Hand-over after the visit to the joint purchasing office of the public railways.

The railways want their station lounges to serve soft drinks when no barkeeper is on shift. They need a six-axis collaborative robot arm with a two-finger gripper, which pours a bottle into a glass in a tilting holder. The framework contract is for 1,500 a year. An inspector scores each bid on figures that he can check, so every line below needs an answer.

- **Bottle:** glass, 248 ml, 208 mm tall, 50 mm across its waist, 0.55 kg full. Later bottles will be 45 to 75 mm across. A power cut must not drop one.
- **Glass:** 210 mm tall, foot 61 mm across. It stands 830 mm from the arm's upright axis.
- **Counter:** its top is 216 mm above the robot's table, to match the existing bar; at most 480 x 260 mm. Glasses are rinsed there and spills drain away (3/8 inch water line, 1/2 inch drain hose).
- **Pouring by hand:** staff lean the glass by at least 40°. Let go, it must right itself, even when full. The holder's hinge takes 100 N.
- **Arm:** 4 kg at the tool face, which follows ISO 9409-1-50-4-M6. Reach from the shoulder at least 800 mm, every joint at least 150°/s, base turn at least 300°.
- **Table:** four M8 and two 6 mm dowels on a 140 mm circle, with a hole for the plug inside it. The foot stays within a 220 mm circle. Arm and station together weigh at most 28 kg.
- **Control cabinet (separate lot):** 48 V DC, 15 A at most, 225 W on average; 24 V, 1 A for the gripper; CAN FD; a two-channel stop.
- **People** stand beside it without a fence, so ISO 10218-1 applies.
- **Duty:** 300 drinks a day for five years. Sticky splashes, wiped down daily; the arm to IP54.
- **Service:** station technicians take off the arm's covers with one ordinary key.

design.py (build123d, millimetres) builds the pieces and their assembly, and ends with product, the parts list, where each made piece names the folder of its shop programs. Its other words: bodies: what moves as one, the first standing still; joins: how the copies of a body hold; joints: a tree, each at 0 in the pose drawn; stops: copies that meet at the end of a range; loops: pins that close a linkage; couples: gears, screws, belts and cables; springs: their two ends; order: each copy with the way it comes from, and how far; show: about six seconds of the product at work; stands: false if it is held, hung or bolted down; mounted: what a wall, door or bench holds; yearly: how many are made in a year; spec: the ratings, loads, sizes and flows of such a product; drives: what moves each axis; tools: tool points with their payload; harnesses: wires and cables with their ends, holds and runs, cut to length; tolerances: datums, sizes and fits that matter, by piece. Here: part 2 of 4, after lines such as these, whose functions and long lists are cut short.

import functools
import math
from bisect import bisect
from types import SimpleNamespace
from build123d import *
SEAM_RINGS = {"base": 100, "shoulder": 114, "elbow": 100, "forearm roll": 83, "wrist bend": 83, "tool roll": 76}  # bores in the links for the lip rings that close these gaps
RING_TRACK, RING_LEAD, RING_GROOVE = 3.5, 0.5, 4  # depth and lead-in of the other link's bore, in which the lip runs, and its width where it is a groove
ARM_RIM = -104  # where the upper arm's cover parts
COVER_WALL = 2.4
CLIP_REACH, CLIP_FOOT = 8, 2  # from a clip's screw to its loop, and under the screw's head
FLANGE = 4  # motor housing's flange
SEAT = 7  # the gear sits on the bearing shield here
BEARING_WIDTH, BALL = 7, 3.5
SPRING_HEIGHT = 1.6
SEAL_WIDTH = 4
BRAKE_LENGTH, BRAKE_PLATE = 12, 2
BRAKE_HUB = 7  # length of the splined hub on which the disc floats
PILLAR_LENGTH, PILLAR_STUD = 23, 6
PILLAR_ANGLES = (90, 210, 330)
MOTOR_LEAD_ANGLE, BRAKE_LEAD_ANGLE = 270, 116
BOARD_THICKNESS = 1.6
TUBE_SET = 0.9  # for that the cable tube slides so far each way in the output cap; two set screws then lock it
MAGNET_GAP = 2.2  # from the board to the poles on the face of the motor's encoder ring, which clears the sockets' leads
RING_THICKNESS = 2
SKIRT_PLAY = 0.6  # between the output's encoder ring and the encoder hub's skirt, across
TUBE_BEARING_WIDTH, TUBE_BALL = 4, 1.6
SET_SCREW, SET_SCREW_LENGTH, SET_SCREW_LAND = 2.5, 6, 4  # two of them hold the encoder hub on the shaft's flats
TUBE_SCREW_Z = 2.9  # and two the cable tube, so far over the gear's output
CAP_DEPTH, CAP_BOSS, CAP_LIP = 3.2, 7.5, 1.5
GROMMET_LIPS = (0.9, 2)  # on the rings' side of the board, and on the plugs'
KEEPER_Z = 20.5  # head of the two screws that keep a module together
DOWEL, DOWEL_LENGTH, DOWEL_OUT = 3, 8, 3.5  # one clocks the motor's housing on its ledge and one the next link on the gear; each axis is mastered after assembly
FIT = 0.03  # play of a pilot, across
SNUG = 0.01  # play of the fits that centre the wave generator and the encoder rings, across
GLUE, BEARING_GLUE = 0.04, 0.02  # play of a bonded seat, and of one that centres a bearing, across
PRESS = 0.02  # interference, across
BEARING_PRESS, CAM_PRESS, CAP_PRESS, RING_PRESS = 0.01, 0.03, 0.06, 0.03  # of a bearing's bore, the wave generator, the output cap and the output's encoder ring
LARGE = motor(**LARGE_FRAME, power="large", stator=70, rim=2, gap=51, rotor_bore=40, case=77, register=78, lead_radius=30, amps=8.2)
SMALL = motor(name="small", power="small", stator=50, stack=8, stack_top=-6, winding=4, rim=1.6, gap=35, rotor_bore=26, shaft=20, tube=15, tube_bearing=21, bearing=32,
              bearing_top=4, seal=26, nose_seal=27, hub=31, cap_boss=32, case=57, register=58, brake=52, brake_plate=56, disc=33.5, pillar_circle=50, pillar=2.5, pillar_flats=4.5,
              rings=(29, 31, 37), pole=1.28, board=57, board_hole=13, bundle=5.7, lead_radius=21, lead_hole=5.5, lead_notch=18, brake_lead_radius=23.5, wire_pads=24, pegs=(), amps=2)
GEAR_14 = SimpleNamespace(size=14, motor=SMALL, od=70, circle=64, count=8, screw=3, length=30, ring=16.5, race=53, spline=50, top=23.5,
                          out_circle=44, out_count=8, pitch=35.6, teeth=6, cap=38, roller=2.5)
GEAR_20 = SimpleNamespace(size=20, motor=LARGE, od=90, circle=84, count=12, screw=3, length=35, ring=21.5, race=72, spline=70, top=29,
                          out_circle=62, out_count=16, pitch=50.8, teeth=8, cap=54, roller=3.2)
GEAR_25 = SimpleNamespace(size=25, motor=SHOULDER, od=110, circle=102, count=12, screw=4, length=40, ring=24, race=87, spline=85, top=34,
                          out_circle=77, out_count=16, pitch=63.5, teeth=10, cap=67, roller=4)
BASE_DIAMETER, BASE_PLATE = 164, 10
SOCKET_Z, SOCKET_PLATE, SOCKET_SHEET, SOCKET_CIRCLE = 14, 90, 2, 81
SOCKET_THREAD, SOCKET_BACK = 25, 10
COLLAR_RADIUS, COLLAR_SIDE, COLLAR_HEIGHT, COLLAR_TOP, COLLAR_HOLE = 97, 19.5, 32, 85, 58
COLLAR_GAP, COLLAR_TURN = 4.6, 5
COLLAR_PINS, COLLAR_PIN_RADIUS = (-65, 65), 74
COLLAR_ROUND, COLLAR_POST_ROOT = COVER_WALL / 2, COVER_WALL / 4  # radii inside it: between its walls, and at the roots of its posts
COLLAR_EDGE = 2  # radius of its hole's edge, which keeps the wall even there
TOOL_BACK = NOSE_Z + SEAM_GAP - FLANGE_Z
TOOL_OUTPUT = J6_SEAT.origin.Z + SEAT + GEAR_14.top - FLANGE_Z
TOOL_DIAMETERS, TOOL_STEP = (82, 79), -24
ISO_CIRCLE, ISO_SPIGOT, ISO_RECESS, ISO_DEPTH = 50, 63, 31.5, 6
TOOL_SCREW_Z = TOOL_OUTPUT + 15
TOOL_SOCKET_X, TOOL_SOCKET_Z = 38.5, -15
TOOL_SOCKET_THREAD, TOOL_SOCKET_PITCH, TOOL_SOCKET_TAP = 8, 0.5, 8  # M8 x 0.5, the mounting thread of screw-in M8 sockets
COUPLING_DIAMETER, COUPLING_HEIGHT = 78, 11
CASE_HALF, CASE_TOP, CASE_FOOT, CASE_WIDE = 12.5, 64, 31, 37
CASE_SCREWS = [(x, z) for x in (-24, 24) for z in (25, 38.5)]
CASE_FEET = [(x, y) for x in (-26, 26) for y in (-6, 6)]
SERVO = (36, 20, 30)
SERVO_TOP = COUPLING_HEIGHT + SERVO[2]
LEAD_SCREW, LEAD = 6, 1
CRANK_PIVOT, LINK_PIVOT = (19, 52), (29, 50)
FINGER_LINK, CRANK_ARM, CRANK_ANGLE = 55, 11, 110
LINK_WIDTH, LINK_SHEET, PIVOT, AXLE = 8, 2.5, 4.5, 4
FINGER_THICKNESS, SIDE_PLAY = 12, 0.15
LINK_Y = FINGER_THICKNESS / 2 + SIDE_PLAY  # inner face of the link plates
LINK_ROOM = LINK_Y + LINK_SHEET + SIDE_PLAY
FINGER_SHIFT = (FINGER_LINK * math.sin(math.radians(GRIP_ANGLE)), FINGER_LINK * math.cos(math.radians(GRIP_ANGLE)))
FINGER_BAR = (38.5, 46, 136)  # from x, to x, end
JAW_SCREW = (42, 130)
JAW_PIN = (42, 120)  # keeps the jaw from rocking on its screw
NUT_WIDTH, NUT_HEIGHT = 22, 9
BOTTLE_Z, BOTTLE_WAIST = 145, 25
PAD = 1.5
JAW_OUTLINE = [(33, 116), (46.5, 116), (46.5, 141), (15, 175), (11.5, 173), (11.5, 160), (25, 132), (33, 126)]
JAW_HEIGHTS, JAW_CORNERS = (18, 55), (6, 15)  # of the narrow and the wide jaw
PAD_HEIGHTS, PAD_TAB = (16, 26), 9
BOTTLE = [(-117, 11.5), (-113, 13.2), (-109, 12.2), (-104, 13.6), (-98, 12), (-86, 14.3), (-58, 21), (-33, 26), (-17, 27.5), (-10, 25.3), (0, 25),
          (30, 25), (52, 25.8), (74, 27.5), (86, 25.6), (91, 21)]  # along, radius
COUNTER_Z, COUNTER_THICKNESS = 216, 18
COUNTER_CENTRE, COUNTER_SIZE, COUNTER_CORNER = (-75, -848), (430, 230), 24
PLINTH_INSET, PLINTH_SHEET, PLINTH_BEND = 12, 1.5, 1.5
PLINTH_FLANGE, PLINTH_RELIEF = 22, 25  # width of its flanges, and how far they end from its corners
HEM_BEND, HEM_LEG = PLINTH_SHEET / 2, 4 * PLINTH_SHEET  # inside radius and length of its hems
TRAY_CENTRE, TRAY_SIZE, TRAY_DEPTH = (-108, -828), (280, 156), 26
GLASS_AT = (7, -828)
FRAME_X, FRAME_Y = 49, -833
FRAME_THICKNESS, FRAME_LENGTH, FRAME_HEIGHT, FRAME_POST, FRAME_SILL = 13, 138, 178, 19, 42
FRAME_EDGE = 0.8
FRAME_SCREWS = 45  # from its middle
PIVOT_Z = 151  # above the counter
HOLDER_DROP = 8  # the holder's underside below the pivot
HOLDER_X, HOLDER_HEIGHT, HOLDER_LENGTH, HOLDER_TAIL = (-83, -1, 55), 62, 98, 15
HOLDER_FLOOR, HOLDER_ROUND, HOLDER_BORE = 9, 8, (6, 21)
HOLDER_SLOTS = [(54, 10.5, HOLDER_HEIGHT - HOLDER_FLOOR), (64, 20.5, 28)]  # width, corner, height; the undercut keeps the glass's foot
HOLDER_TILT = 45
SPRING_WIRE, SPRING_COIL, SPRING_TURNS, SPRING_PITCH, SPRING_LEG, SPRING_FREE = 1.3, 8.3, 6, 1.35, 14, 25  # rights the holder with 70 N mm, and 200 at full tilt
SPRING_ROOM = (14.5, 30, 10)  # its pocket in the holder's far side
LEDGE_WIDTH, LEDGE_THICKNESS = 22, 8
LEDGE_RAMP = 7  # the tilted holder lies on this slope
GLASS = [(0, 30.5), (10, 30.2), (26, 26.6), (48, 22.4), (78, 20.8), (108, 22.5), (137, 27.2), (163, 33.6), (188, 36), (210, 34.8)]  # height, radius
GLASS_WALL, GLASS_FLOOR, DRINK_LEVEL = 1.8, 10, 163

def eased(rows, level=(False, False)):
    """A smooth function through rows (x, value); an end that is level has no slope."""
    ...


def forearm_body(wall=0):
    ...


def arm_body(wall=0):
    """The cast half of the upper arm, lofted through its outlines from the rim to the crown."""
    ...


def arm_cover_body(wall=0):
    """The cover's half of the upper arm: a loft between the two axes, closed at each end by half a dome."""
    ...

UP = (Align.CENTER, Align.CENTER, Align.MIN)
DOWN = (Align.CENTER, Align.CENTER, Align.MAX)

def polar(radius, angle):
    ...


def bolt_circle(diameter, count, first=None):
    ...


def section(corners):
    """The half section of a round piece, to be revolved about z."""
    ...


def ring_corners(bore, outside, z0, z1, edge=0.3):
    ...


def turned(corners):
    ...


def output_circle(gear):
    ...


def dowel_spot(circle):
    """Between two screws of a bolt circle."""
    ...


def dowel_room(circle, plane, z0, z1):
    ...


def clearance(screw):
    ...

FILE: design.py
def collar_ring(wall=0):
    """The collar as a whole ring; with a wall, the room under it, whose corners are rounded."""
    low, top = -bool(wall), COLLAR_HEIGHT - wall
    corners = [(COLLAR_RADIUS - 0.5 - wall, COLLAR_SIDE - 0.4 * wall), (COLLAR_TOP - 0.4 * wall, top), (COLLAR_HOLE + 0.2 + wall, top)]
    foot = [(COLLAR_HOLE - 2, COLLAR_HEIGHT - 8), (COLLAR_HOLE - 3, low)] if wall else [(COLLAR_HOLE - 1.5, low)]
    with BuildPart() as ring:
        with BuildSketch(Plane.XZ) as half:
            Polygon((COLLAR_RADIUS - wall, low), *corners, (COLLAR_HOLE + wall, COLLAR_HEIGHT - 8), *foot, align=None)
            rounded, radius = (corners, COLLAR_ROUND) if wall else (corners[-1:], COLLAR_EDGE)
            fillet([half.vertices().sort_by_distance(corner)[0] for corner in rounded], radius)
        revolve(axis=Axis.Z)
    return ring.part


def collar_posts():
    """One post grips its grooved pin; the other has a slot."""
    tight, slotted = ((*polar(COLLAR_PIN_RADIUS, a), BASE_PLATE + 6) for a in COLLAR_PINS)
    with BuildPart() as posts:
        with Locations(tight, slotted):
            Cone(3.7, 3.9, COLLAR_HEIGHT - BASE_PLATE - 7, align=UP)
        with Locations(tight):
            Cylinder(2 - PRESS, COLLAR_HEIGHT, align=UP, mode=Mode.SUBTRACT)
        with BuildSketch(Plane(slotted)):
            SlotOverall(5.4, 4.5, rotation=90)
        extrude(amount=COLLAR_HEIGHT, taper=0.6, mode=Mode.SUBTRACT)
    return posts.part


def collar_room():
    """The room under the collar, less the posts, whose roots are rounded inside and out."""
    ring, posts, roof = collar_ring(COVER_WALL), collar_posts(), COLLAR_HEIGHT - COVER_WALL
    with BuildPart() as room:
        add(ring)
        add(posts, mode=Mode.SUBTRACT)
        roots = room.edges().filter_by_position(Axis.Z, roof - 0.01, roof + 0.01).filter_by(lambda edge: edge.length < COLLAR_HOLE)
        fillet(roots, COLLAR_POST_ROOT)
    return room.part


COLLAR_END = Plane((COLLAR_GAP / 2, 0, COLLAR_HEIGHT / 2), (0, 1, 0), (1, 0, -0.04))


def make_collar_half():
    outside, room = collar_ring(), collar_room()
    with BuildPart() as half:
        add(outside)
        split(bisect_by=COLLAR_END)
        add(room, mode=Mode.SUBTRACT)
    return half.part


TOOL_CORNERS = [(0, -ISO_DEPTH - 2), (SMALL.cap_boss / 2 + 1, -ISO_DEPTH - 2), (SMALL.cap_boss / 2 + 1, TOOL_OUTPUT, 0.3), ((GEAR_14.spline + FIT) / 2, TOOL_OUTPUT),
                ((GEAR_14.spline + FIT) / 2, TOOL_OUTPUT - 3, 0.4), (GEAR_14.od / 2 + 1, TOOL_OUTPUT - 3), (GEAR_14.od / 2 + 1, TOOL_BACK + RING_TRACK, 0.3),
                (SEAM_RINGS["tool roll"] / 2, TOOL_BACK + RING_TRACK), (SEAM_RINGS["tool roll"] / 2, TOOL_BACK, RING_LEAD), (TOOL_DIAMETERS[0] / 2, TOOL_BACK, 0.4),
                (TOOL_DIAMETERS[0] / 2, TOOL_STEP, 1), (TOOL_DIAMETERS[1] / 2, TOOL_STEP), (TOOL_DIAMETERS[1] / 2, -ISO_DEPTH, 0.5), (ISO_SPIGOT / 2, -ISO_DEPTH),
                (ISO_SPIGOT / 2, 0, 0.6), (ISO_RECESS / 2, 0, 0.5), (ISO_RECESS / 2, -ISO_DEPTH), (0, -ISO_DEPTH)]
TOOL_SOCKET = Plane((TOOL_SOCKET_X, 0, TOOL_SOCKET_Z), (0, 0, 1), (1, 0, 0))
TOOL_TAP, TOOL_DOWEL, TOOL_SLOT = 12, 8, DOWEL_OUT + 0.7


def make_tool_flange():
    with BuildPart() as flange:
        revolve(section(TOOL_CORNERS), Axis.Z)
        with Locations(*output_circle(GEAR_14)):
            CounterBoreHole(clearance(3) / 2, 3, -TOOL_SCREW_Z)
        add(dowel_room(GEAR_14.out_circle, Plane.XY.offset(TOOL_OUTPUT), -1, TOOL_SLOT), mode=Mode.SUBTRACT)
        with Locations(*bolt_circle(ISO_CIRCLE, 4)):
            Hole(3, TOOL_TAP)
        with Locations((0, ISO_CIRCLE / 2)):
            Hole(3, TOOL_DOWEL)
        with Locations(TOOL_SOCKET):
            Cylinder(6, 5, align=UP, mode=Mode.SUBTRACT)
            Hole(TOOL_SOCKET_THREAD / 2, TOOL_SOCKET_TAP)
            Hole((TOOL_SOCKET_THREAD - TOOL_SOCKET_PITCH) / 2, TOOL_SOCKET_TAP + 1)
            Hole(3.4, 25)
    return flange.part


# ---------------------------------------------------------------- made pieces of a joint module
PILLAR_TAP = 6


def pillar_spots(m):
    return [polar(m.pillar_circle / 2, a) for a in PILLAR_ANGLES]


def housing_corners(gear):
    m = gear.motor
    register, stator, bearing = (m.register - FIT) / 2, (m.stator + GLUE) / 2, (m.bearing + SNUG) / 2
    lip = m.back + BEARING_WIDTH + 0.1  # the rear bearing slides in between it and the brake, and takes the gear's thrust both ways
    return [(bearing, lip), (bearing, m.back, 0.4), (m.case / 2, m.back, 0.5), (m.case / 2, -6), (register, -5), (register, 0), (gear.od / 2, 0, 0.3),
            (gear.od / 2, FLANGE, 0.3), (stator, FLANGE, 0.3), (stator, m.stack_end), (m.stator / 2 - 1, m.stack_end), (m.stator / 2 - 1, m.floor), (m.bearing / 2 - 2, m.floor, 0.2),
            (m.bearing / 2 - 2, lip)]


def motor_housing(gear):
    m = gear.motor
    with BuildPart() as housing:
        revolve(section(housing_corners(gear)), Axis.Z)
        with Locations(*bolt_circle(gear.circle, gear.count)):
            Hole(clearance(gear.screw) / 2)
        with Locations(*bolt_circle(gear.circle, 2, 0)):
            Hole(1.25)
        add(dowel_room(gear.circle, Plane.XY, 0, FLANGE), mode=Mode.SUBTRACT)
        with Locations(*((x, y, m.back) for x, y in pillar_spots(m))):
            Hole(m.pillar / 2, PILLAR_TAP)
        with Locations((*polar(m.lead_radius, MOTOR_LEAD_ANGLE), m.back)):
            Hole(m.lead_hole / 2, m.floor - m.back + 1)
    return housing.part


def shield_fits(gear):
    """The diameters that centre the gear on the motor: the spigot in the housing, and the pilot in the flexspline."""
    return gear.motor.stator + GLUE - SNUG, gear.race - 4 - SNUG


def shield_corners(gear):
    m, (spigot, pilot_radius) = gear.motor, (d / 2 for d in shield_fits(gear))
    low, face, step, top = m.bearing_top - BEARING_WIDTH, FLANGE - 2, SEAT + 1.7, m.seal_z + SEAL_WIDTH
    hub = [(m.bearing / 2 + 2, low, 0.3), (m.bearing / 2 + 2, face)] if low < face else []
    return [(m.shaft / 2 + 1.5, m.seal_z), (m.shaft / 2 + 1.5, m.seal_z - 1), (m.bearing / 2, m.seal_z - 1), (m.bearing / 2, low, 0.4), *hub, (spigot, face, 0.3), (spigot, FLANGE),
            (gear.od / 2, FLANGE, 0.3), (gear.od / 2, SEAT, 0.3), (pilot_radius, SEAT), (pilot_radius, step, 0.2), (m.hub / 2, step), (m.hub / 2, top, 0.4), (m.seal / 2, top, 0.4),
            (m.seal / 2, m.seal_z)]


def bearing_shield(gear):
    with BuildPart() as shield:
        revolve(section(shield_corners(gear)), Axis.Z)
        with Locations(*bolt_circle(gear.circle, gear.count)):
            Hole(clearance(gear.screw) / 2)
        with Locations(*bolt_circle(gear.circle, 2, 0)):
            Hole(clearance(2.5) / 2)
    return shield.part


def cam_z(gear):
    """Where the wave generator begins and ends."""
    return SEAT + gear.top - 4 - gear.teeth, SEAT + gear.top - 4


def shaft_seats(gear):
    """What is ground, as (diameter, from, to): the two bearings' seats, the motor seal's land, the wave generator's seat and the output seal's land.
    From the front bearing on, each is thinner than the one before, so that nothing is pressed over a land."""
    m, (low, high), journal = gear.motor, cam_z(gear), gear.motor.shaft + BEARING_PRESS
    return [(journal, m.back + 0.2, m.back + BEARING_WIDTH), (journal, m.bearing_top - BEARING_WIDTH, m.bearing_top), (m.land, m.bearing_top, low), (m.nose + CAM_PRESS, low, high),
            (m.nose_land, high, SEAT + gear.top + 0.3)]


def shaft_corners(gear, stock=0):
    """stock: left on the seats for grinding. Each land is then still as thick as the seat before it."""
    m = gear.motor
    shoulder, rotor, magnets, tail = m.shaft / 2 + 1.5, (m.rotor_bore - GLUE) / 2, m.stack_end - 2, (m.nose - SNUG) / 2
    rear, front, land, cam, nose = ([(d / 2 + stock, z) for z in ends] for d, *ends in shaft_seats(gear))
    ground = [*front, land[0], (*land[1], 0.1), *cam, nose[0], (*nose[1], 0.5)]
    blank = [front[0], (front[0][0], land[1][1]), cam[0], (cam[0][0], nose[1][1], 0.5 + cam[0][0] - m.nose_land / 2)]
    return [(m.bore / 2, nose[1][1], 0.3), (m.bore / 2, m.shaft_end, 0.3), (tail, m.shaft_end, 0.4), (tail, rear[0][1]), (*rear[0], 0.3 + stock), rear[1], (shoulder, rear[1][1]),
            (shoulder, magnets - 1.5), (rotor + 1, magnets - 1.5, 0.3), (rotor + 1, magnets), (rotor, magnets), (rotor, m.stack_top + 2, 0.5), (shoulder, m.stack_top + 2), (shoulder, front[0][1]),
            *(blank if stock else ground)]


def brake_flats(m):
    """The two flats that drive the brake's hub and take the encoder hub's set screws: size across, and where they end."""
    return m.nose - 1.2, m.back - 2


def rotor_shaft(gear):
    across, end = brake_flats(gear.motor)
    with BuildPart() as shaft:
        revolve(section(shaft_corners(gear)), Axis.Z)
        with Locations((0, 0, end)), GridLocations(0, across + 4, 1, 2):
            Box(across, 4, PILLAR_LENGTH, align=DOWN, mode=Mode.SUBTRACT)
    return shaft.part


def encoder_hub_corners(m):
    """It keeps the brake's hub on the shaft, and carries the motor's encoder ring and the cable tube's rear bearing. It comes off once the tube is drawn out.
    It is steel, which grows with heat as the bearing does, and the bearing is bonded in with retaining compound.
    Its skirt lines the motor's ring down to the poles, and keeps their field off the ferrite of the output's ring."""
    nose, body, seat, shoulder, end = m.shaft / 2 + 2.4, m.rings[1] / 2 + 1.25, (m.rings[1] - GLUE) / 2, m.tube_bearing_z + TUBE_BEARING_WIDTH, m.tube_bearing_z + 0.3
    skirt, poles = (m.rings[0] + SKIRT_PLAY) / 2, m.board_z + MAGNET_GAP
    return [(m.nose / 2, m.back - BRAKE_HUB, 0.3), (m.nose / 2, shoulder), ((m.tube_bearing + BEARING_GLUE) / 2, shoulder), ((m.tube_bearing + BEARING_GLUE) / 2, end, 0.3), (skirt, end),
            (skirt, poles, 0.1), (seat, poles, 0.2), (seat, m.shaft_end), (body, m.shaft_end, 0.2), (body, m.hub_face, 0.2), (nose, m.hub_face), (nose, m.back - BRAKE_HUB, 0.3)]


def set_screw_spots(m, radius):
    return [Plane((0, hand * radius, m.hub_face - SET_SCREW_LAND / 2), (1, 0, 0), (0, hand, 0)) for hand in (1, -1)]


def encoder_hub(m):
    with BuildPart() as hub:
        revolve(section(encoder_hub_corners(m)), Axis.Z)
        with Locations(set_screw_spots(m, 0)[0]):
            Hole(SET_SCREW / 2)
    return hub.part


def tube_span(gear):
    return gear.motor.ring_z, SEAT + gear.top + CAP_BOSS - CAP_LIP - TUBE_SET


def cap_corners(gear):
    """The tube slides in it, short of a lip whose mouth flares for the cable."""
    m, top = gear.motor, SEAT + gear.top
    low, seat, lip = top - CAP_DEPTH, m.tube / 2, top + CAP_BOSS - CAP_LIP
    return [(m.tube / 2 - 1, top + CAP_BOSS, 1), (m.tube / 2 - 1, lip), (seat, lip), (seat, low + SEAL_WIDTH, 0.3), (m.nose_seal / 2, low + SEAL_WIDTH), (m.nose_seal / 2, low, 0.4),
            ((gear.cap + CAP_PRESS) / 2, low, 0.4), ((gear.cap + CAP_PRESS) / 2, top - 0.3, 0.2), (m.cap_boss / 2, top - 0.3), (m.cap_boss / 2, top + CAP_BOSS, 0.8)]


def tube_screw_spots(gear, radius):
    """A quarter turn apart, so that both press the tube against the same side of its bore."""
    return [Plane((*polar(radius, angle), SEAT + gear.top + TUBE_SCREW_Z), (0, 0, 1), (*polar(1, angle), 0)) for angle in (0, 270)]


def output_cap(gear):
    m = gear.motor
    with BuildPart() as cap:
        revolve(section(cap_corners(gear)), Axis.Z)
        with Locations(*tube_screw_spots(gear, m.cap_boss / 2)):
            Hole(SET_SCREW / 2, (m.cap_boss - m.tube) / 2 + 1)
    return cap.part


def ring_bore(m):
    return m.tube - 0.5


def tube_corners(gear):
    """It turns with the output. Its rear end slides in a bearing, and the output's encoder ring is pressed on up to a shoulder just behind that.
    With the board in place, tube and ring are slid onto a feeler that lies on the read chip, and locked; so no length of the module adds to the read gap."""
    m, (low, high) = gear.motor, tube_span(gear)
    bore, journal, seat = m.tube / 2 - 1, (m.tube - SNUG) / 2, (ring_bore(m) + RING_PRESS) / 2
    return [(bore, high, 0.3), (bore, low, 0.3), (seat, low, 0.2), (seat, low + RING_THICKNESS), (journal, low + RING_THICKNESS), (journal, high, 0.3)]


BOARD_NOTCH = 3.5  # radius of the notch for the brake's leads
WIRE_HOLE, WIRE_PITCH = 1.6, 7.8  # the motor's solder pads
SOCKET_PEG = 1.7  # of the lying Nano-Fit sockets


def round_board(m, motor_pads=True):
    """The board lies upside down in its module, so its y is the module's -y."""
    with BuildPart() as board:
        with BuildSketch():
            Circle(m.board / 2)
            Circle(m.board_hole / 2, mode=Mode.SUBTRACT)
            with Locations(*((x, -y) for x, y in pillar_spots(m))):
                Circle(m.pillar / 2 + 0.1, mode=Mode.SUBTRACT)
            with Locations(polar(m.board / 2, -BRAKE_LEAD_ANGLE)):
                Circle(BOARD_NOTCH, mode=Mode.SUBTRACT)
            if motor_pads:
                with Locations((0, m.wire_pads)), GridLocations(WIRE_PITCH, 0, 3, 1):
                    Circle(WIRE_HOLE / 2, mode=Mode.SUBTRACT)
            for x, y in m.pegs:
                with Locations((x, -y)):
                    Circle(SOCKET_PEG / 2, mode=Mode.SUBTRACT)
        extrude(amount=BOARD_THICKNESS)
    return board.part


def make_motor_housing_14():
    return motor_housing(GEAR_14)


def make_motor_housing_20():
    return motor_housing(GEAR_20)


def make_motor_housing_25():
    return motor_housing(GEAR_25)


def make_bearing_shield_14():
    return bearing_shield(GEAR_14)


def make_bearing_shield_20():
    return bearing_shield(GEAR_20)


def make_bearing_shield_25():
    return bearing_shield(GEAR_25)


def make_rotor_shaft_14():
    return rotor_shaft(GEAR_14)


def make_rotor_shaft_20():
    return rotor_shaft(GEAR_20)


def make_rotor_shaft_25():
    return rotor_shaft(GEAR_25)


def make_output_cap_14():
    return output_cap(GEAR_14)


def make_output_cap_20():
    return output_cap(GEAR_20)


def make_output_cap_25():
    return output_cap(GEAR_25)


def make_cable_tube_14():
    return turned(tube_corners(GEAR_14))


def make_cable_tube_20():
    return turned(tube_corners(GEAR_20))


def make_cable_tube_25():
    return turned(tube_corners(GEAR_25))


def make_encoder_hub_large():
    return encoder_hub(LARGE)


def make_encoder_hub_small():
    return encoder_hub(SMALL)


def make_drive_board_large():
    return round_board(LARGE)


def make_drive_board_small():
    return round_board(SMALL)


def make_tool_board():
    return round_board(SMALL, motor_pads=False)


# ---------------------------------------------------------------- bought parts of a joint module
def make_flexspline(gear):
    cup = gear.pitch / 2
    with BuildPart() as hat:
        revolve(section([(gear.race / 2 - 2, SEAT, 0.3), (gear.od / 2, SEAT, 0.3), (gear.od / 2, SEAT + 2.5), (cup, SEAT + 2.5), (cup, cam_z(gear)[1]), (cup - 0.6, cam_z(gear)[1]),
                         (cup - 0.6, SEAT + 2), (gear.race / 2 - 2, SEAT + 2)]), Axis.Z)
        with Locations(*bolt_circle(gear.circle, gear.count)):
            Hole(gear.screw / 2 + 0.25)
        with Locations(*bolt_circle(gear.circle, 2, 0)):
            Hole(clearance(2.5) / 2)
    return hat.part


def raceway(gear, side, play=0):
    """The vee of the crossed roller bearing in its outer (1) or inner (-1) ring."""
    middle, deep = SEAT + (gear.ring + 3) / 2, gear.roller + play
    return [(gear.race / 2 + side * 0.25, middle - deep + 0.25), (gear.race / 2 + side * deep, middle), (gear.race / 2 + side * 0.25, middle + deep - 0.25)]

def make_crossed_roller_ring(gear):
    low, high, bore = SEAT + 2.5, SEAT + gear.ring, gear.race / 2 + 0.25
    with BuildPart() as ring:
        revolve(section([(bore, low), *raceway(gear, 1), (bore, high), (gear.od / 2, high, 0.2), (gear.od / 2, low)]), Axis.Z)
        with Locations(*bolt_circle(gear.circle, gear.count)):
            Hole(gear.screw / 2 + 0.25)
        with Locations(*((x, y, high) for x, y in bolt_circle(gear.circle, 2, 0))):
            CounterBoreHole(clearance(2.5) / 2, 2.45, high - KEEPER_Z)
    return ring.part


def make_crossed_rollers(gear):
    middle, r = SEAT + (gear.ring + 3) / 2, gear.race / 2
    return turned([(r, middle - gear.roller), (r + gear.roller, middle), (r, middle + gear.roller), (r - gear.roller, middle)])


def make_circular_spline(gear):
    low, top, rim, teeth = SEAT + 3.2, SEAT + gear.top, gear.race / 2 - 0.25, gear.pitch / 2 + 0.15
    with BuildPart() as ring:
        revolve(section([(teeth + 1.5, low), (rim, low), *raceway(gear, -1, 0.08), (rim, SEAT + gear.ring), (gear.spline / 2, SEAT + gear.ring), (gear.spline / 2, top, 0.4),
                         (gear.cap / 2, top, 0.3), (gear.cap / 2, top - CAP_DEPTH), (teeth, top - CAP_DEPTH), (teeth, cam_z(gear)[0]), (teeth + 1.5, cam_z(gear)[0])]), Axis.Z)
        with Locations(*((x, y, top) for x, y in output_circle(gear))):
            Hole(gear.screw / 2, 2 * gear.screw + 1)
        with Locations((*dowel_spot(gear.out_circle), top)):
            Hole((DOWEL - PRESS) / 2, DOWEL_LENGTH - DOWEL_OUT + 0.5)
    return ring.part


def make_wave_generator(gear):
    low, high = cam_z(gear)
    bore, rim = gear.motor.nose / 2, gear.pitch / 2 - 0.75
    return turned([(bore, low, 0.2), (rim - 4, low), (rim - 4, low + 1), (rim - 1.2, low + 1), (rim - 1.2, low), (rim, low), (rim, high), (rim - 1.2, high), (rim - 1.2, high - 1),
                   (rim - 4, high - 1), (rim - 4, high), (bore, high)])


def make_stator(m):
    with BuildPart() as stack:
        revolve(section(ring_corners(m.gap, m.stator, m.stack_end, m.stack_top)), Axis.Z)
        with Locations((0, 0, m.stack_end)), PolarLocations(m.gap / 2, 18):
            Box(2.4, 1.2, m.stack, align=UP, mode=Mode.SUBTRACT)
    return stack.part


def make_windings(m):
    with BuildPart() as windings:
        for z in (m.stack_top, m.stack_end - m.winding):
            revolve(section(ring_corners(m.gap + 2.6, m.stator - 2 * m.rim, z, z + m.winding, 1)), Axis.Z)
        with Locations((0, 0, m.stack_top + m.winding), (0, 0, m.stack_end - m.winding)), PolarLocations((m.gap + m.stator) / 4, 18):
            Box(10, 0.9, 1.5 * m.winding, mode=Mode.SUBTRACT)
    return windings.part


def make_rotor(m):
    with BuildPart() as rotor:
        revolve(section(ring_corners(m.rotor_bore, m.gap - 1.2, m.stack_end - 2, m.stack_top + 2)), Axis.Z)
        with Locations((0, 0, m.stack_end - 2)), PolarLocations(m.gap / 2 - 0.6, 20):
            Box(4, 0.5, m.stack + 4, align=UP, mode=Mode.SUBTRACT)
    return rotor.part


def make_brake(m):
    bore, plate, end = m.shaft / 2 + 3, m.back - BRAKE_PLATE, m.back - BRAKE_LENGTH
    with BuildPart() as brake:
        revolve(section([(bore, m.back), (m.brake_plate / 2, m.back), (m.brake_plate / 2, plate), (m.brake / 2, plate), (m.brake / 2, end, 0.5), (bore, end), (bore, plate - 2.2),
                         (m.disc / 2 + 0.5, plate - 2.2), (m.disc / 2 + 0.5, plate), (bore, plate)]), Axis.Z)
        with Locations(*((x, y, plate) for x, y in pillar_spots(m))):
            Cylinder(m.pillar_flats / 2 + 2.2, BRAKE_LENGTH, align=DOWN, mode=Mode.SUBTRACT)
            Hole(clearance(m.pillar) / 2)
        with Locations(polar(m.lead_notch + 10, MOTOR_LEAD_ANGLE)):  # way of the motor's leads
            Box(m.lead_hole + 6, 20, 200, mode=Mode.SUBTRACT)
    return brake.part


def make_brake_hub(m):
    hub, (across, end) = m.shaft / 2 + 2.4, brake_flats(m)
    with BuildPart() as driver:
        revolve(section(ring_corners(m.nose, 2 * hub, m.back - BRAKE_HUB, m.back, 0.2)), Axis.Z)
        with Locations((0, 0, m.back - BRAKE_HUB)):
            with GridLocations(0, across + FIT + 1, 1, 2):
                Box(9, 1, end - 0.5 - m.back + BRAKE_HUB, align=UP)
            with PolarLocations(hub, 8):
                Box(2, 3, BRAKE_HUB, align=UP, mode=Mode.SUBTRACT)
    return driver.part


def make_brake_disc(m):
    """It floats on the hub's splines, and the springs clamp it on both faces."""
    hub, low = m.shaft / 2 + 2.4, m.back - BRAKE_PLATE - 2.1
    with BuildPart() as disc:
        with BuildSketch(Plane.XY.offset(low)):
            Circle(m.disc / 2)
            Circle(hub + 0.04, mode=Mode.SUBTRACT)
            with PolarLocations(hub, 8):
                Rectangle(1.8, 2.94)
        extrude(amount=2)
    return disc.part


def make_motor_encoder_ring(m):
    return turned(ring_corners(*m.rings[1:], m.board_z + MAGNET_GAP, m.shaft_end))


def make_output_encoder_ring(m):
    bore, top = ring_bore(m) / 2, m.ring_z + RING_THICKNESS
    return turned([(bore, m.ring_z, 0.2), (m.rings[0] / 2, m.ring_z, 0.2), (m.rings[0] / 2, top, 0.2), (bore, top)])


def make_bearing_inner(bore, outside, width=BEARING_WIDTH, ball=BALL):
    with BuildPart() as ring:
        revolve(section(ring_corners(bore, bore + 0.32 * (outside - bore), 0, width, 0.2)), Axis.Z)
        with Locations((0, 0, width / 2)):
            Torus((bore + outside) / 4, ball / 2 + 0.03, mode=Mode.SUBTRACT)
    return ring.part


def make_bearing_outer(bore, outside, width=BEARING_WIDTH, ball=BALL):
    near, far, out = bore / 2 + 0.16 * (outside - bore) + 0.05, (bore + 5 * outside) / 12, outside / 2
    with BuildPart() as ring:
        revolve(section([(near, 0.3), (far, 0.3), (far, 0), (out, 0, 0.2), (out, width, 0.2), (far, width), (far, width - 0.3), (near, width - 0.3)]), Axis.Z)
        with Locations((0, 0, width / 2)):  # the row of balls
            Torus((bore + outside) / 4, ball / 2)
    return ring.part


def make_grommet(m, bundle):
    """It is split, and goes into the board's hole round the bus: it grips the bundle and keeps it clear of the tube's mouth. Drawn on the board's underside."""
    bore, waist, (under, over) = bundle / 2, m.board_hole / 2, GROMMET_LIPS
    return turned([(bore, -under, 0.6), (waist + 1.2, -under, 0.3), (waist + 1.2, 0), (waist, 0), (waist, BOARD_THICKNESS), (waist + 1.2, BOARD_THICKNESS),
                   (waist + 1.2, BOARD_THICKNESS + over, 0.8), (bore, BOARD_THICKNESS + over, 1)])


def make_wave_spring(m):
    rise = (SPRING_HEIGHT - 0.4) / 2
    rims = [Edge.make_spline([Vector(*polar(r, a), rise - rise * math.cos(math.radians(3 * a))) for a in range(0, 360, 10)], periodic=True, parameters=list(range(37)))
            for r in (m.bearing / 2 - 2.8, m.bearing / 2 - 0.3)]
    with BuildPart() as spring:
        add(Solid.extrude(Face.make_surface_from_curves(*rims), (0, 0, 0.4)))
    return spring.part


def make_lip_seal(shaft, outside):
    lip, out = shaft / 2, outside / 2
    return turned([(lip + 0.5, 0), (out, 0, 0.3), (out, SEAL_WIDTH), (out - 0.9, SEAL_WIDTH), (out - 0.9, 1), (lip + 1.2, 1), (lip + 0.8, 3.2), (lip, 3.2), (lip, 2.6)])


def make_pillar(m, length=PILLAR_LENGTH):
    with BuildPart() as pillar:
        with BuildSketch():
            RegularPolygon(m.pillar_flats / 2, 6, major_radius=False, rotation=30)
        extrude(amount=length)
        Cylinder(m.pillar / 2, PILLAR_STUD, align=DOWN)
        with Locations((0, 0, length)):
            Hole(m.pillar / 2, 6)
    return pillar.part


# ---------------------------------------------------------------- screws, pins, sockets and clips
def socket_screw(corners, key, top, depth):
    with BuildPart() as screw:
        revolve(section(corners), Axis.Z)
        with BuildSketch(Plane.XY.offset(top)):
            RegularPolygon(key / 2, 6, major_radius=False)
        extrude(amount=-depth, mode=Mode.SUBTRACT)
    return screw.part


def make_cap_screw(d, length):
    """ISO 4762."""
    head, key = {2.5: (4.5, 2), 3: (5.5, 2.5), 4: (7, 3), 5: (8.5, 4), 6: (10, 5)}[d]
    return socket_screw([(0, -length), (d / 2, -length, 0.12 * d), (d / 2, 0), (head / 2, 0), (head / 2, d, 0.1 * d), (0, d)], key, d, 0.55 * d)


def make_countersunk_screw(d, length):
    """ISO 10642."""
    return socket_screw([(0, -length), (d / 2, -length, 0.1 * d), (d / 2, -0.62 * d), (1.12 * d, 0), (0, 0)], 2, 0, 0.44 * d)


def make_button_screw(length):
    """ISO 7380-2 M3, with a flange."""
    return socket_screw([(0, -length), (1.5, -length, 0.36), (1.5, 0), (3.45, 0), (3.45, 0.6), (2.7, 0.7), (2.2, 1.3), (1.3, 1.65), (0, 1.65)], 2, 1.65, 1)


def make_set_screw():
    """ISO 4026 M2.5."""
    return socket_screw([(0, -SET_SCREW_LENGTH), (SET_SCREW / 2, -SET_SCREW_LENGTH, 0.45), (SET_SCREW / 2, 0, 0.3), (0, 0)], 1.3, 0, 1.5)


def make_wide_washer():
    """ISO 7093 M6."""
    return turned(ring_corners(6.4, 18, 0, WASHER, 0.1))


def make_lock_nut():
    """ISO 10511 M3."""
    with BuildPart() as nut:
        with BuildSketch():
            RegularPolygon(2.75, 6, major_radius=False)
        extrude(amount=2.8)
        Cylinder(2.65, 4, align=UP)
        Hole(1.5)
    return nut.part


def make_dowel(d, length):
    """ISO 2338."""
    return turned([(0, 0), (d / 2, 0, 0.4), (d / 2, length, 0.4), (0, length)])


def make_grooved_pin():
    """ISO 8740, 4 x 24."""
    blank = make_dowel(4, 24)
    with BuildPart() as pin:
        add(blank)
        with PolarLocations(2, 3):
            Box(0.5, 0.5, 24, rotation=(0, 0, 45), align=UP, mode=Mode.SUBTRACT)
    return pin.part


SOCKET_PINS = bolt_circle(12.6, 9, 0) + bolt_circle(4.6, 3, 0)
SOCKET_FRONT = 13.5


def make_base_socket():
    r = SOCKET_THREAD / 2
    with BuildPart() as socket:
        revolve(section([(0, -SOCKET_BACK), (10, -SOCKET_BACK, 0.5), (10, -3), (15, -3), (15, 0), (r, 0), (r, 6), (11.5, 6), (11.5, SOCKET_FRONT, 0.4), (9, SOCKET_FRONT), (9, 1), (0, 1)]), Axis.Z)
        with Locations(*((x, y, 1) for x, y in SOCKET_PINS)):
            Cylinder(0.5, 8, align=UP)
    return socket.part


def make_base_socket_nut():
    with BuildPart() as nut:
        with BuildSketch(Plane.XY.offset(SOCKET_SHEET)):
            RegularPolygon(14, 6, major_radius=False)
            Circle(SOCKET_THREAD / 2, mode=Mode.SUBTRACT)
        extrude(amount=3.5)
    return nut.part


def make_tool_socket():
    with BuildPart() as socket:
        revolve(section([(0, -6), (4, -6, 0.5), (4, 0), (5.5, 0), (5.5, 3, 0.4), (4.8, 3), (4.8, 9, 0.5), (3.5, 9), (3.5, 4), (2.6, 4), (2.6, 8.5), (0, 8.5)]), Axis.Z)
        with Locations((0, 0, 8.5)), PolarLocations(1.6, 4, 45):
            Hole(0.5, 4)
    return socket.part


def make_socket_cap():
    return turned([(4.55, 3.5), (5.8, 3.5, 0.3), (5.8, 10.5, 0.8), (0, 10.5), (0, 9), (4.55, 9)])


WASHER = 1.6
GRIPPER_LEADS = 3.4  # the servo's four wires
GRIPPER_CABLE = 3.6
TOOL_LEADS = 4  # the tool socket's four wires in their braid


def make_cable_clip(bundle):
    with BuildPart() as clip:
        with BuildSketch(Plane.XZ):
            with Locations((CLIP_REACH, bundle / 2 + 1)):
                Circle(bundle / 2 + 1)
            with Locations((-4, 0)):
                Rectangle(CLIP_REACH + 4, CLIP_FOOT, align=Align.MIN)
            with Locations((CLIP_REACH, bundle / 2 + 1)):
                Circle(bundle / 2, mode=Mode.SUBTRACT)
        extrude(amount=4.5, both=True)
        Hole(clearance(3) / 2)
    return clip.part


def strap(bodies, z, centre, eyes, lock, width=3.6):
    """A cable tie round a limb at z. It passes over the gripper's cable at the angles eyes, and has its head at the angle lock. Also gives the cable's places."""
    def reach(angle):
        way = Vector(*polar(1, angle))
        return max((hit - Vector(*centre, level)).dot(way) for level in (z - width / 2, z + width / 2) for body in bodies for hit, _ in body.find_intersection_points(Axis((*centre, level), way)))

    at = lambda angle, r: Vector(*centre) + Vector(*polar(r, angle))
    skin = [(a, reach(a)) for a in range(3, 360, 6)]
    cables = [at(eye, reach(eye) + GRIPPER_CABLE / 2 + 0.6) for eye in eyes]
    with BuildPart() as tie:
        with BuildSketch(Plane.XY.offset(z)):
            for lift, hole, mode in ((1.3, 1.1, Mode.ADD), (0.1, 0, Mode.SUBTRACT)):
                add(Face(Wire([Edge.make_spline([at(a, r + lift) for a, r in skin], periodic=True)])), mode=mode)
                with Locations(*cables):
                    Circle(GRIPPER_CABLE / 2 + hole, mode=mode)
        extrude(amount=width / 2, both=True)
        with Locations(Location(at(lock, reach(lock) + 2.8) + Vector(0, 0, z), (0, 0, lock))):
            Box(4, 6, width + 2.4)
    return tie.part, *(cable + Vector(0, 0, z) for cable in cables)


@functools.cache
def arm_strap():
    return strap((arm_body(), arm_cover_body()), 327, (ARM_RIM, 0), (262,), 250, 4.8)  # releasable, as it runs round the cover


@functools.cache
def forearm_strap():
    return strap((forearm_body(),), -143, (0, 0), (350, 332), 287)


# ---------------------------------------------------------------- gripper
PLAN = Plane.XZ  # the fingers move in it; sketches on it are (x, z)
FINGER_PIVOTS = [(x + FINGER_SHIFT[0], z + FINGER_SHIFT[1]) for x, z in (CRANK_PIVOT, LINK_PIVOT)]
CRANK_PIN = polar(CRANK_ARM, 90 + CRANK_ANGLE)
COUPLING_CORNERS = [(10, COUPLING_HEIGHT, 0.5), (10, 0, 0.5), ((ISO_SPIGOT + FIT) / 2, 0), ((ISO_SPIGOT + FIT) / 2, 0.5 - ISO_DEPTH, 0.5), (COUPLING_DIAMETER / 2, 0.5 - ISO_DEPTH, 0.5),
                    (COUPLING_DIAMETER / 2, COUPLING_HEIGHT, 1.5)]
COUPLING_SEATS = (4.5, 4)  # height of the heads of the M6 and of the case's screws
COUPLING_SLOT = (7.5, 6.04, 6.5)  # length, width, depth: on the flange's pin it clocks the gripper, and leaves the centring to the spigot
CASE_TAP, CASE_HEAD = 9, 3.2
LEAD_WAY = (32, 5, 2.5)  # place, width and depth of the way of the servo's leads
LEAD_SLEEVE = (5.4, 14)  # the case's halves squeeze it onto the leads
SERVO_PLAY = 0.1


def crank_pin(angle):
    """Where the right crank's pin stands, (x, z), with the links at that angle."""
    x, z = polar(CRANK_ARM, 90 + CRANK_ANGLE - angle)
    return CRANK_PIVOT[0] + x, CRANK_PIVOT[1] + z


def coupling_slot():
    with BuildSketch() as slot:
        with Locations((0, ISO_CIRCLE / 2)):
            SlotOverall(*COUPLING_SLOT[:2], rotation=90)
    return slot.face()


def make_gripper_coupling():
    slot = coupling_slot()
    with BuildPart() as coupling:
        revolve(section(COUPLING_CORNERS), Axis.Z)
        with Locations(*((x, y, COUPLING_HEIGHT) for x, y in bolt_circle(ISO_CIRCLE, 4))):
            CounterBoreHole(clearance(6) / 2, 5.5, COUPLING_HEIGHT - COUPLING_SEATS[0])
        extrude(slot, COUPLING_SLOT[2], (0, 0, 1), mode=Mode.SUBTRACT)
        with Locations(*CASE_FEET):
            Hole(clearance(3) / 2)
            Hole(3, COUPLING_SEATS[1])
    return coupling.part


def case_outline():
    with BuildSketch() as outline:
        side = [(CASE_FOOT, COUPLING_HEIGHT), (CASE_FOOT, 28), (CASE_WIDE, 42), (CASE_WIDE, CASE_TOP)]
        Polygon(*side, *((-x, z) for x, z in side[::-1]), align=None)
        fillet(outline.vertices().filter_by_position(Axis.Y, 20, 100), 9)
    return outline.face()


def case_rooms():
    """Outline and depth of what is milled out of each half: the room of the links, the servo's pocket with the way of its leads, and the nut's track."""
    with BuildSketch() as links:
        with Locations((-27, SERVO_TOP + 18), (27, SERVO_TOP + 18)):
            RectangleRounded(47, 30, 2.5)
    with BuildSketch() as servo:
        with Locations((0, SERVO_TOP + SERVO_PLAY - 20)):
            RectangleRounded(SERVO[0] + SERVO_PLAY, 40, 2.5)
    with BuildSketch() as track:
        with Locations((0, CASE_TOP - 2)):
            RectangleRounded(14, 30, 2.5, align=(Align.CENTER, Align.MAX))
    with BuildSketch() as lead:
        with Locations((0, LEAD_WAY[0])):
            Rectangle(CASE_WIDE, LEAD_WAY[1], align=(Align.MAX, Align.CENTER))
    return [(face, LINK_ROOM) for face in links.faces()] + [(servo.face(), (SERVO[1] + SERVO_PLAY) / 2), (track.face(), FINGER_THICKNESS / 2 + 0.05), (lead.face(), LEAD_WAY[2])]


def case_half(hand):
    """The upper (1) or lower (-1) half of the gripper's case."""
    outline, rooms = case_outline(), case_rooms()
    with BuildPart() as case:
        extrude(PLAN * outline, CASE_HALF, (0, hand, 0))
        for room, depth in rooms:
            extrude(PLAN * room, depth, (0, hand, 0), mode=Mode.SUBTRACT)
        with Locations(PLAN):
            with Locations(*((side * x, z) for x, z in (CRANK_PIVOT, LINK_PIVOT) for side in (1, -1))):
                Hole(AXLE / 2)
        with Locations(*(Plane((x, hand * CASE_HALF, z), z_dir=(0, hand, 0)) for x, z in CASE_SCREWS)):
            CounterBoreHole(clearance(3) / 2, 3, CASE_HEAD) if hand > 0 else Hole(1.5)
        with Locations(*((x, y, COUPLING_HEIGHT) for x, y in CASE_FEET if y * hand > 0)):
            Hole(1.5, CASE_TAP)
    return case.part


def make_upper_gripper_case():
    return case_half(1)


def make_lower_gripper_case():
    return case_half(-1)


def make_gripper_servo():
    with BuildPart() as servo:
        with BuildSketch(PLAN):
            with Locations((0, SERVO_TOP - SERVO[2] / 2)):
                RectangleRounded(SERVO[0], SERVO[2], 3)
        extrude(amount=SERVO[1] / 2, both=True)
        with Locations((0, 0, SERVO_TOP)):
            Hole(LEAD_SCREW / 2 + 0.03, 12)
    return servo.part


def make_servo_spindle():
    return turned([(0, SERVO_TOP - 11.9), (LEAD_SCREW / 2, SERVO_TOP - 11.9), (LEAD_SCREW / 2, CASE_TOP - 3, 0.5), (0, CASE_TOP - 3)])


def make_lead_sleeve():
    return turned(ring_corners(GRIPPER_LEADS, LEAD_SLEEVE[0], -LEAD_SLEEVE[1] / 2, LEAD_SLEEVE[1] / 2, 0.2))


def link_plate(crank):
    with BuildPart() as plate:
        with BuildSketch() as outline:
            with Locations((0, FINGER_LINK / 2)):
                SlotCenterToCenter(FINGER_LINK, LINK_WIDTH, rotation=90)
            if crank:
                with Locations((CRANK_PIN[0] / 2, CRANK_PIN[1] / 2)):
                    SlotCenterToCenter(CRANK_ARM, LINK_WIDTH, rotation=90 + CRANK_ANGLE)
                fillet(outline.vertices().sort_by_distance((-LINK_WIDTH / 2, 3, 0))[0], 3)
        extrude(amount=LINK_SHEET)
        with Locations((0, 0), (0, FINGER_LINK)):
            Hole(PIVOT / 2)
        if crank:
            with Locations(CRANK_PIN):
                Hole(1.5 - PRESS / 2)
    return plate.part


def make_crank_plate():
    return link_plate(True)


def make_link_plate():
    return link_plate(False)


def make_drive_nut():
    with BuildPart() as nut:
        with BuildSketch(PLAN):
            RectangleRounded(NUT_WIDTH, NUT_HEIGHT, 1)
            with Locations((-NUT_WIDTH / 2, 0), (NUT_WIDTH / 2, 0)):
                SlotCenterToCenter(7.5, 3.05, mode=Mode.SUBTRACT)
        extrude(amount=FINGER_THICKNESS / 2, both=True)
        Hole(LEAD_SCREW / 2)
    return nut.part


JOURNAL = (PIVOT - 0.04) / 2
AXLE_END = [(3.5, LINK_Y, 0.2), (PIVOT / 2 + PRESS, LINK_Y), (PIVOT / 2 + PRESS, LINK_Y + LINK_SHEET - 0.3), (AXLE / 2 - 0.02, LINK_Y + LINK_SHEET), (AXLE / 2 - 0.02, CASE_HALF, 0.4), (0, CASE_HALF)]
AXLE_CORNERS = [(r, -z, *edge) for r, z, *edge in AXLE_END[::-1]] + AXLE_END
KNUCKLE_TAP = 7.5
KNUCKLE_CORNERS = [(1.25, LINK_ROOM), (1.25, -LINK_ROOM), (JOURNAL, -LINK_ROOM, 0.3), (JOURNAL, LINK_ROOM, 0.3)]


def make_link_axle():
    return turned(AXLE_CORNERS)


def make_knuckle_pin():
    with BuildPart() as pin:
        revolve(section(KNUCKLE_CORNERS), Axis.Z)
        with Locations((0, 0, LINK_ROOM), (0, 0, -LINK_ROOM)):
            Hole(1.5, KNUCKLE_TAP)
    return pin.part


def make_finger():
    (inner_x, inner_z), (_, outer_z), (near, far, end) = *FINGER_PIVOTS, FINGER_BAR
    with BuildPart() as finger:
        with BuildSketch(PLAN) as outline:
            Polygon((inner_x - 4.2, inner_z - 3.6), (far + 0.4, outer_z - 5), (far, 114), (far, end), (near, end), (near, 113), (inner_x - 4.2, inner_z + 3.6), align=None)
            fillet(outline.vertices(), 3.2)
        extrude(amount=FINGER_THICKNESS / 2, both=True)
        with Locations(PLAN):
            with Locations(*FINGER_PIVOTS):
                Hole(PIVOT / 2)
            with Locations(JAW_SCREW):
                Hole(1.6)
            with Locations(JAW_PIN):
                Hole(1.5 - PRESS / 2)
    return finger.part


def pad_plan(grow=0):
    """A pad's lining, and the tab that hooks round the jaw's tip."""
    with BuildSketch() as lining:
        with Locations((0, BOTTLE_Z)):
            Circle(BOTTLE_WAIST + PAD)
            Circle(BOTTLE_WAIST - 0.2, mode=Mode.SUBTRACT)  # pressed 0.2 by the bottle
        with Locations((JAW_OUTLINE[4][0] - 1, BOTTLE_Z - 9)):
            Rectangle(40, 60, align=Align.MIN, mode=Mode.INTERSECT)
    with BuildSketch() as tab:
        tip = JAW_OUTLINE[4][0]
        Polygon((tip - 1, 168.5), (tip + 1, 167.5), (tip + 1, 172), (15, 173.4), (15, 175.2 + grow), (tip - 1, 172.7 + grow), align=None)
    return lining.face(), tab.face()


def jaw(height, corner):
    near, far, end = FINGER_BAR
    notch = pad_plan(2)[1]
    with BuildPart() as piece:
        with BuildSketch(PLAN) as plan:
            Polygon(*JAW_OUTLINE, align=None)
            fillet(plan.vertices().sort_by(Axis.X)[-2:], 4)
            with Locations((0, BOTTLE_Z)):
                Circle(BOTTLE_WAIST + PAD, mode=Mode.SUBTRACT)
        extrude(amount=height / 2, both=True)
        with BuildSketch() as front:
            with Locations((JAW_OUTLINE[4][0] - 0.5, 0)):
                Rectangle(37 if height > JAW_HEIGHTS[0] else 60, height + 0.2, align=(Align.MIN, Align.CENTER))
            fillet(front.vertices(), corner)
        extrude(amount=200, mode=Mode.INTERSECT)
        if height > JAW_HEIGHTS[0]:  # its root is as slim as the other jaw's
            with Locations(*((0, way * (JAW_HEIGHTS[0] + height) / 2, end) for way in (1, -1))):
                Box(120, height, 40, align=DOWN, mode=Mode.SUBTRACT)
            with Locations(Location((0, -11, BOTTLE_Z), (90, 0, 0))):  # relief for the bottle's shoulder
                Cylinder(BOTTLE_WAIST + 3.2, height, align=UP, mode=Mode.SUBTRACT)
        with Locations((near - SIDE_PLAY, 0, end + 0.3)):
            Box(20, FINGER_THICKNESS + 2 * SIDE_PLAY, 40, align=(Align.MIN, Align.CENTER, Align.MAX), mode=Mode.SUBTRACT)
        extrude(PLAN * notch, PAD_TAB / 2 + 0.2, both=True, mode=Mode.SUBTRACT)
        with Locations(PLAN), Locations(JAW_SCREW, JAW_PIN):
            Hole(1.65)
    return piece.part


def make_narrow_jaw():
    return jaw(JAW_HEIGHTS[0], JAW_CORNERS[0])


def make_wide_jaw():
    return jaw(JAW_HEIGHTS[1], JAW_CORNERS[1])


def jaw_pad(height):
    lining, tab = pad_plan()
    with BuildPart() as pad:
        extrude(PLAN.offset(PAD_HEIGHTS[0] / 2) * lining, height, (0, 1, 0))
        extrude(PLAN * tab, PAD_TAB / 2, both=True)
    return pad.part


def make_narrow_jaw_pad():
    return jaw_pad(PAD_HEIGHTS[0])


def make_wide_jaw_pad():
    return jaw_pad(PAD_HEIGHTS[1])


def vessel_section(rows, wall=0, floor=0):
    """The half section of glassware through rows (height, radius), from its bottom to its mouth; with wall and floor, of the room in it."""
    way, smooth = math.copysign(1, rows[-1][0] - rows[0][0]), eased(sorted(rows))
    rows = [(rows[0][0] + way * floor, smooth(rows[0][0] + way * floor)), *(row for row in rows if way * (row[0] - rows[0][0]) > floor + 4)]
    with BuildSketch(Plane.XZ) as half:
        with BuildLine():
            side = Spline(*((r - wall, z) for z, r in rows))
            Polyline(side @ 1, (0, rows[-1][0]), (0, rows[0][0]), side @ 0)
        make_face()
    return half.sketch


def vessel(rows, wall, floor):
    outside, room = vessel_section(rows), vessel_section(rows, wall, floor)
    with BuildPart() as glass:
        revolve(outside, Axis.Z)
        revolve(room, Axis.Z, mode=Mode.SUBTRACT)
    return glass.part


def make_bottle():
    return vessel(BOTTLE[::-1], 3.4, 7)


def make_glass():
    return vessel(GLASS, GLASS_WALL, GLASS_FLOOR)


def make_drink():
    room = vessel_section(GLASS, GLASS_WALL + 0.15, GLASS_FLOOR)
    with BuildPart() as drink:
        revolve(room, Axis.Z)
        split(bisect_by=Plane.XY.offset(DRINK_LEVEL), keep=Keep.BOTTOM)
    return drink.part


# ---------------------------------------------------------------- pouring station; frame, ledge and holder are drawn about the pivot
LEDGE_SCREWS = [(side * (FRAME_LENGTH - FRAME_POST) / 2, -HOLDER_DROP - LEDGE_THICKNESS / 2) for side in (1, -1)]  # (y, z)
LEDGE_STOP = -HOLDER_DROP * math.tan(math.radians(HOLDER_TILT / 2))  # where the ramp begins
PIVOT_PIN = (HOLDER_BORE[0] / 2 - 0.05, -FRAME_POST - HOLDER_BORE[1] + 1)  # radius and tip
PIVOT_SCREW_CORNERS = [(0, PIVOT_PIN[1]), (*PIVOT_PIN, 0.5), (PIVOT_PIN[0], -FRAME_POST + 1), (4, -FRAME_POST + 1, 0.8), (4, -3), (3.1, -3), (3.1, 0), (6.5, 0), (6.5, 5, 0.6), (0, 5)]
SCREW_SLOT = (2, 2.2)
FRAME_TAP, LEDGE_TAP = 17, 10


def frame_outline():
    with BuildSketch() as outline:
        with Locations((0, -PIVOT_Z)):
            Rectangle(FRAME_LENGTH, FRAME_HEIGHT, align=(Align.CENTER, Align.MIN))
        with Locations((0, FRAME_SILL - PIVOT_Z)):
            RectangleRounded(FRAME_LENGTH - 2 * FRAME_POST, FRAME_HEIGHT, 3.5, align=(Align.CENTER, Align.MIN), mode=Mode.SUBTRACT)
        chamfer(outline.vertices().group_by(Axis.Y)[-1], 2)
    return outline.face()


def make_holder_frame():
    outline = frame_outline()
    with BuildPart() as frame:
        extrude(Plane.YZ * outline, FRAME_THICKNESS / 2, both=True)
        chamfer(frame.faces().filter_by(Axis.X).edges(), FRAME_EDGE)
        with Locations(Plane.XZ):
            Hole(4)
        with Locations(Plane.YZ.offset(FRAME_THICKNESS / 2)), Locations(*LEDGE_SCREWS):
            CounterBoreHole(clearance(3) / 2, 3, 3.5)
        with Locations((0, -FRAME_SCREWS, -PIVOT_Z), (0, FRAME_SCREWS, -PIVOT_Z)):
            Hole(3, FRAME_TAP)
    return frame.part


def ledge_outline():
    with BuildSketch() as outline:
        face, gap = -FRAME_THICKNESS / 2, FRAME_LENGTH / 2 - FRAME_POST - 4
        half = [(face - LEDGE_WIDTH, FRAME_LENGTH / 2), (face, FRAME_LENGTH / 2), (face, gap), (LEDGE_STOP + LEDGE_RAMP, gap - 16)]
        Polygon(*((x, -y) for x, y in half), *half[::-1], align=None)
        fillet([v for v in outline.vertices() if abs(v.Y) < gap + 1], 5)
    return outline.face()


def make_rest_ledge():
    outline = ledge_outline()
    with BuildPart() as ledge:
        extrude(Plane.XY.offset(-HOLDER_DROP) * outline, LEDGE_THICKNESS, (0, 0, -1))
        top = ledge.edges().group_by(Axis.Z)[-1]
        chamfer([top.sort_by(Axis.Y)[0], top.sort_by(Axis.Y)[-1], top.sort_by(Axis.X)[0]], 1.5)
        split(bisect_by=Plane((LEDGE_STOP, 0, -HOLDER_DROP)).rotated((0, HOLDER_TILT, 0)), keep=Keep.BOTTOM)
        with Locations(Plane.YZ.offset(-FRAME_THICKNESS / 2)), Locations(*LEDGE_SCREWS):
            Hole(1.5, LEDGE_TAP)
    return ledge.part


def holder_outline():
    (left, right, tail), top = HOLDER_X, HOLDER_HEIGHT - HOLDER_DROP
    with BuildSketch() as side:
        Polygon((left, -HOLDER_DROP), (tail, -HOLDER_DROP), (tail, HOLDER_TAIL - HOLDER_DROP), (right, HOLDER_TAIL - HOLDER_DROP), (right, top), (left, top), align=None)
        fillet([side.vertices().sort_by_distance(corner)[0] for corner in ((left, -HOLDER_DROP, 0), (right, top, 0))], HOLDER_ROUND)
    return Plane.XZ * side.face()


def holder_slot(width, corner):
    """The glass slides in from the robot's side."""
    with BuildSketch(Plane.XY.offset(HOLDER_FLOOR - HOLDER_DROP)) as slot:
        with Locations((GLASS_AT[0] - FRAME_X, GLASS_AT[1] - FRAME_Y - width / 2)):
            RectangleRounded(width, HOLDER_LENGTH, corner, align=(Align.CENTER, Align.MIN))
    return slot.sketch.face()


def spring_pocket():
    """Its wall takes the spring's upper leg, and stands over the ledge's edge, which takes the lower one."""
    with BuildSketch() as pocket:
        with Locations((-FRAME_THICKNESS / 2, -HOLDER_DROP - 3)):
            RectangleRounded(*SPRING_ROOM[:2], 3, align=Align.MIN)
    return Plane.XZ.offset(-HOLDER_LENGTH / 2) * pocket.face()


def make_glass_holder():
    outline, slots, pocket = holder_outline(), [(holder_slot(width, corner), height) for width, corner, height in HOLDER_SLOTS], spring_pocket()
    with BuildPart() as holder:
        extrude(outline, HOLDER_LENGTH / 2, both=True)
        chamfer(holder.faces().filter_by(Axis.Y).edges(), 1)
        for slot, height in slots:
            extrude(slot, height, (0, 0, 1), mode=Mode.SUBTRACT)
        extrude(pocket, SPRING_ROOM[2], (0, -1, 0), mode=Mode.SUBTRACT)
        with Locations(Plane.XZ.offset(HOLDER_LENGTH / 2), Plane.XZ.offset(-HOLDER_LENGTH / 2)):
            Hole(HOLDER_BORE[0] / 2, HOLDER_BORE[1])
    return holder.part


# The spring is wound left-handed, down z from its ledge's leg; both legs lean so far that their tips touch the plane of the ledge's edge.
SPRING_LEAN = math.degrees(math.asin((FRAME_THICKNESS - SPRING_WIRE) / 2 / math.hypot(SPRING_LEG, SPRING_COIL / 2)) - math.atan2(SPRING_COIL / 2, SPRING_LEG))
SPRING_WRAP = 360 * SPRING_TURNS - 2 * SPRING_LEAN
SPRING_DROP = SPRING_PITCH * SPRING_WRAP / 360
SPRING_TIPS = [(SPRING_COIL / 2, -SPRING_LEG, 0), (*tuple(Vector(SPRING_COIL / 2, SPRING_LEG).rotate(Axis.Z, SPRING_WRAP))[:2], -SPRING_DROP)]


def make_return_spring():
    with BuildPart() as spring:
        revolve(section(ring_corners(SPRING_COIL - SPRING_WIRE, SPRING_COIL + SPRING_WIRE, -SPRING_DROP - SPRING_WIRE / 2, SPRING_WIRE / 2, 0.35)), Axis.Z)
        for tip, heading in zip(SPRING_TIPS, (90, SPRING_WRAP - 90)):
            with BuildSketch(Plane(tip, z_dir=(*polar(1, heading), 0))):
                Circle(SPRING_WIRE / 2 - 0.01)
            extrude(amount=SPRING_LEG)
    return spring.part


def make_pivot_screw():
    with BuildPart() as screw:
        revolve(section(PIVOT_SCREW_CORNERS), Axis.Z)
        with Locations((0, 0, PIVOT_SCREW_CORNERS[-1][1])):
            Box(20, *SCREW_SLOT, align=DOWN, mode=Mode.SUBTRACT)
    return screw.part


PLINTH_SIZE = tuple(size - 2 * PLINTH_INSET for size in COUNTER_SIZE)
PLINTH_HEIGHT = COUNTER_Z - COUNTER_THICKNESS
PLINTH_HOLES = PLINTH_FLANGE / 2 + 2  # from the wall's far face
PLINTH_SCREWS = [(PLINTH_SIZE[0] / 2 - PLINTH_HOLES, y) for y in (-60, 0, 60)]  # M5 into the counter top
PLINTH_BOLTS = [(x, PLINTH_HOLES - PLINTH_SIZE[1] / 2) for x in (-150, 0, 150)]  # M6 through the table, put in through the tray's opening
COUNTER_SCREWS = [(hand * x, hand * y) for hand in (1, -1) for x, y in PLINTH_SCREWS]
COUNTER_TAP = 14
TRAY_AT = tuple(a - b for a, b in zip(TRAY_CENTRE, COUNTER_CENTRE))
FRAME_HOLES = [(FRAME_X - COUNTER_CENTRE[0], FRAME_Y - COUNTER_CENTRE[1] + side * FRAME_SCREWS) for side in (1, -1)]
WELL_X = -67  # the glass rinser, from the tray's middle
DRAIN_X = 40


def make_counter_top():
    with BuildPart() as top:
        with BuildSketch():
            RectangleRounded(*COUNTER_SIZE, COUNTER_CORNER)
            with Locations(TRAY_AT):
                RectangleRounded(TRAY_SIZE[0] - 5, TRAY_SIZE[1] - 5, 6.5, mode=Mode.SUBTRACT)
        extrude(amount=-COUNTER_THICKNESS)
        with Locations(*FRAME_HOLES):
            Hole(clearance(6) / 2)
        with Locations(*((x, y, -COUNTER_THICKNESS) for x, y in COUNTER_SCREWS)):
            Hole(2.5, COUNTER_TAP)
    return top.part

def plinth_leg(plane, length, width, hem=False):
    """A wall or flange with its bend. The plane stands across it at its middle, with x along it from the outside of the bend, and y toward the inside of the bend.
    A hem turns its cut edge back to that side, away from the hand."""
    outer, nose = PLINTH_BEND + PLINTH_SHEET, HEM_BEND + PLINTH_SHEET
    end = width - nose * hem
    with BuildSketch() as fold:
        with Locations((outer, outer)):
            Circle(outer)
            Circle(PLINTH_BEND, mode=Mode.SUBTRACT)
        Rectangle(outer, outer, align=Align.MIN, mode=Mode.INTERSECT)
        if hem:
            with Locations((end, nose)):
                Circle(nose)
                Circle(HEM_BEND, mode=Mode.SUBTRACT)
                Rectangle(HEM_LEG, 2 * nose, align=(Align.MAX, Align.CENTER), mode=Mode.SUBTRACT)
            with Locations((end, 2 * nose)):
                Rectangle(HEM_LEG, PLINTH_SHEET, align=Align.MAX)
        with Locations((outer, 0)):
            Rectangle(end - outer, PLINTH_SHEET, align=Align.MIN)
    return Solid.extrude(plane.offset(-length / 2) * fold.face(), plane.z_dir * length)
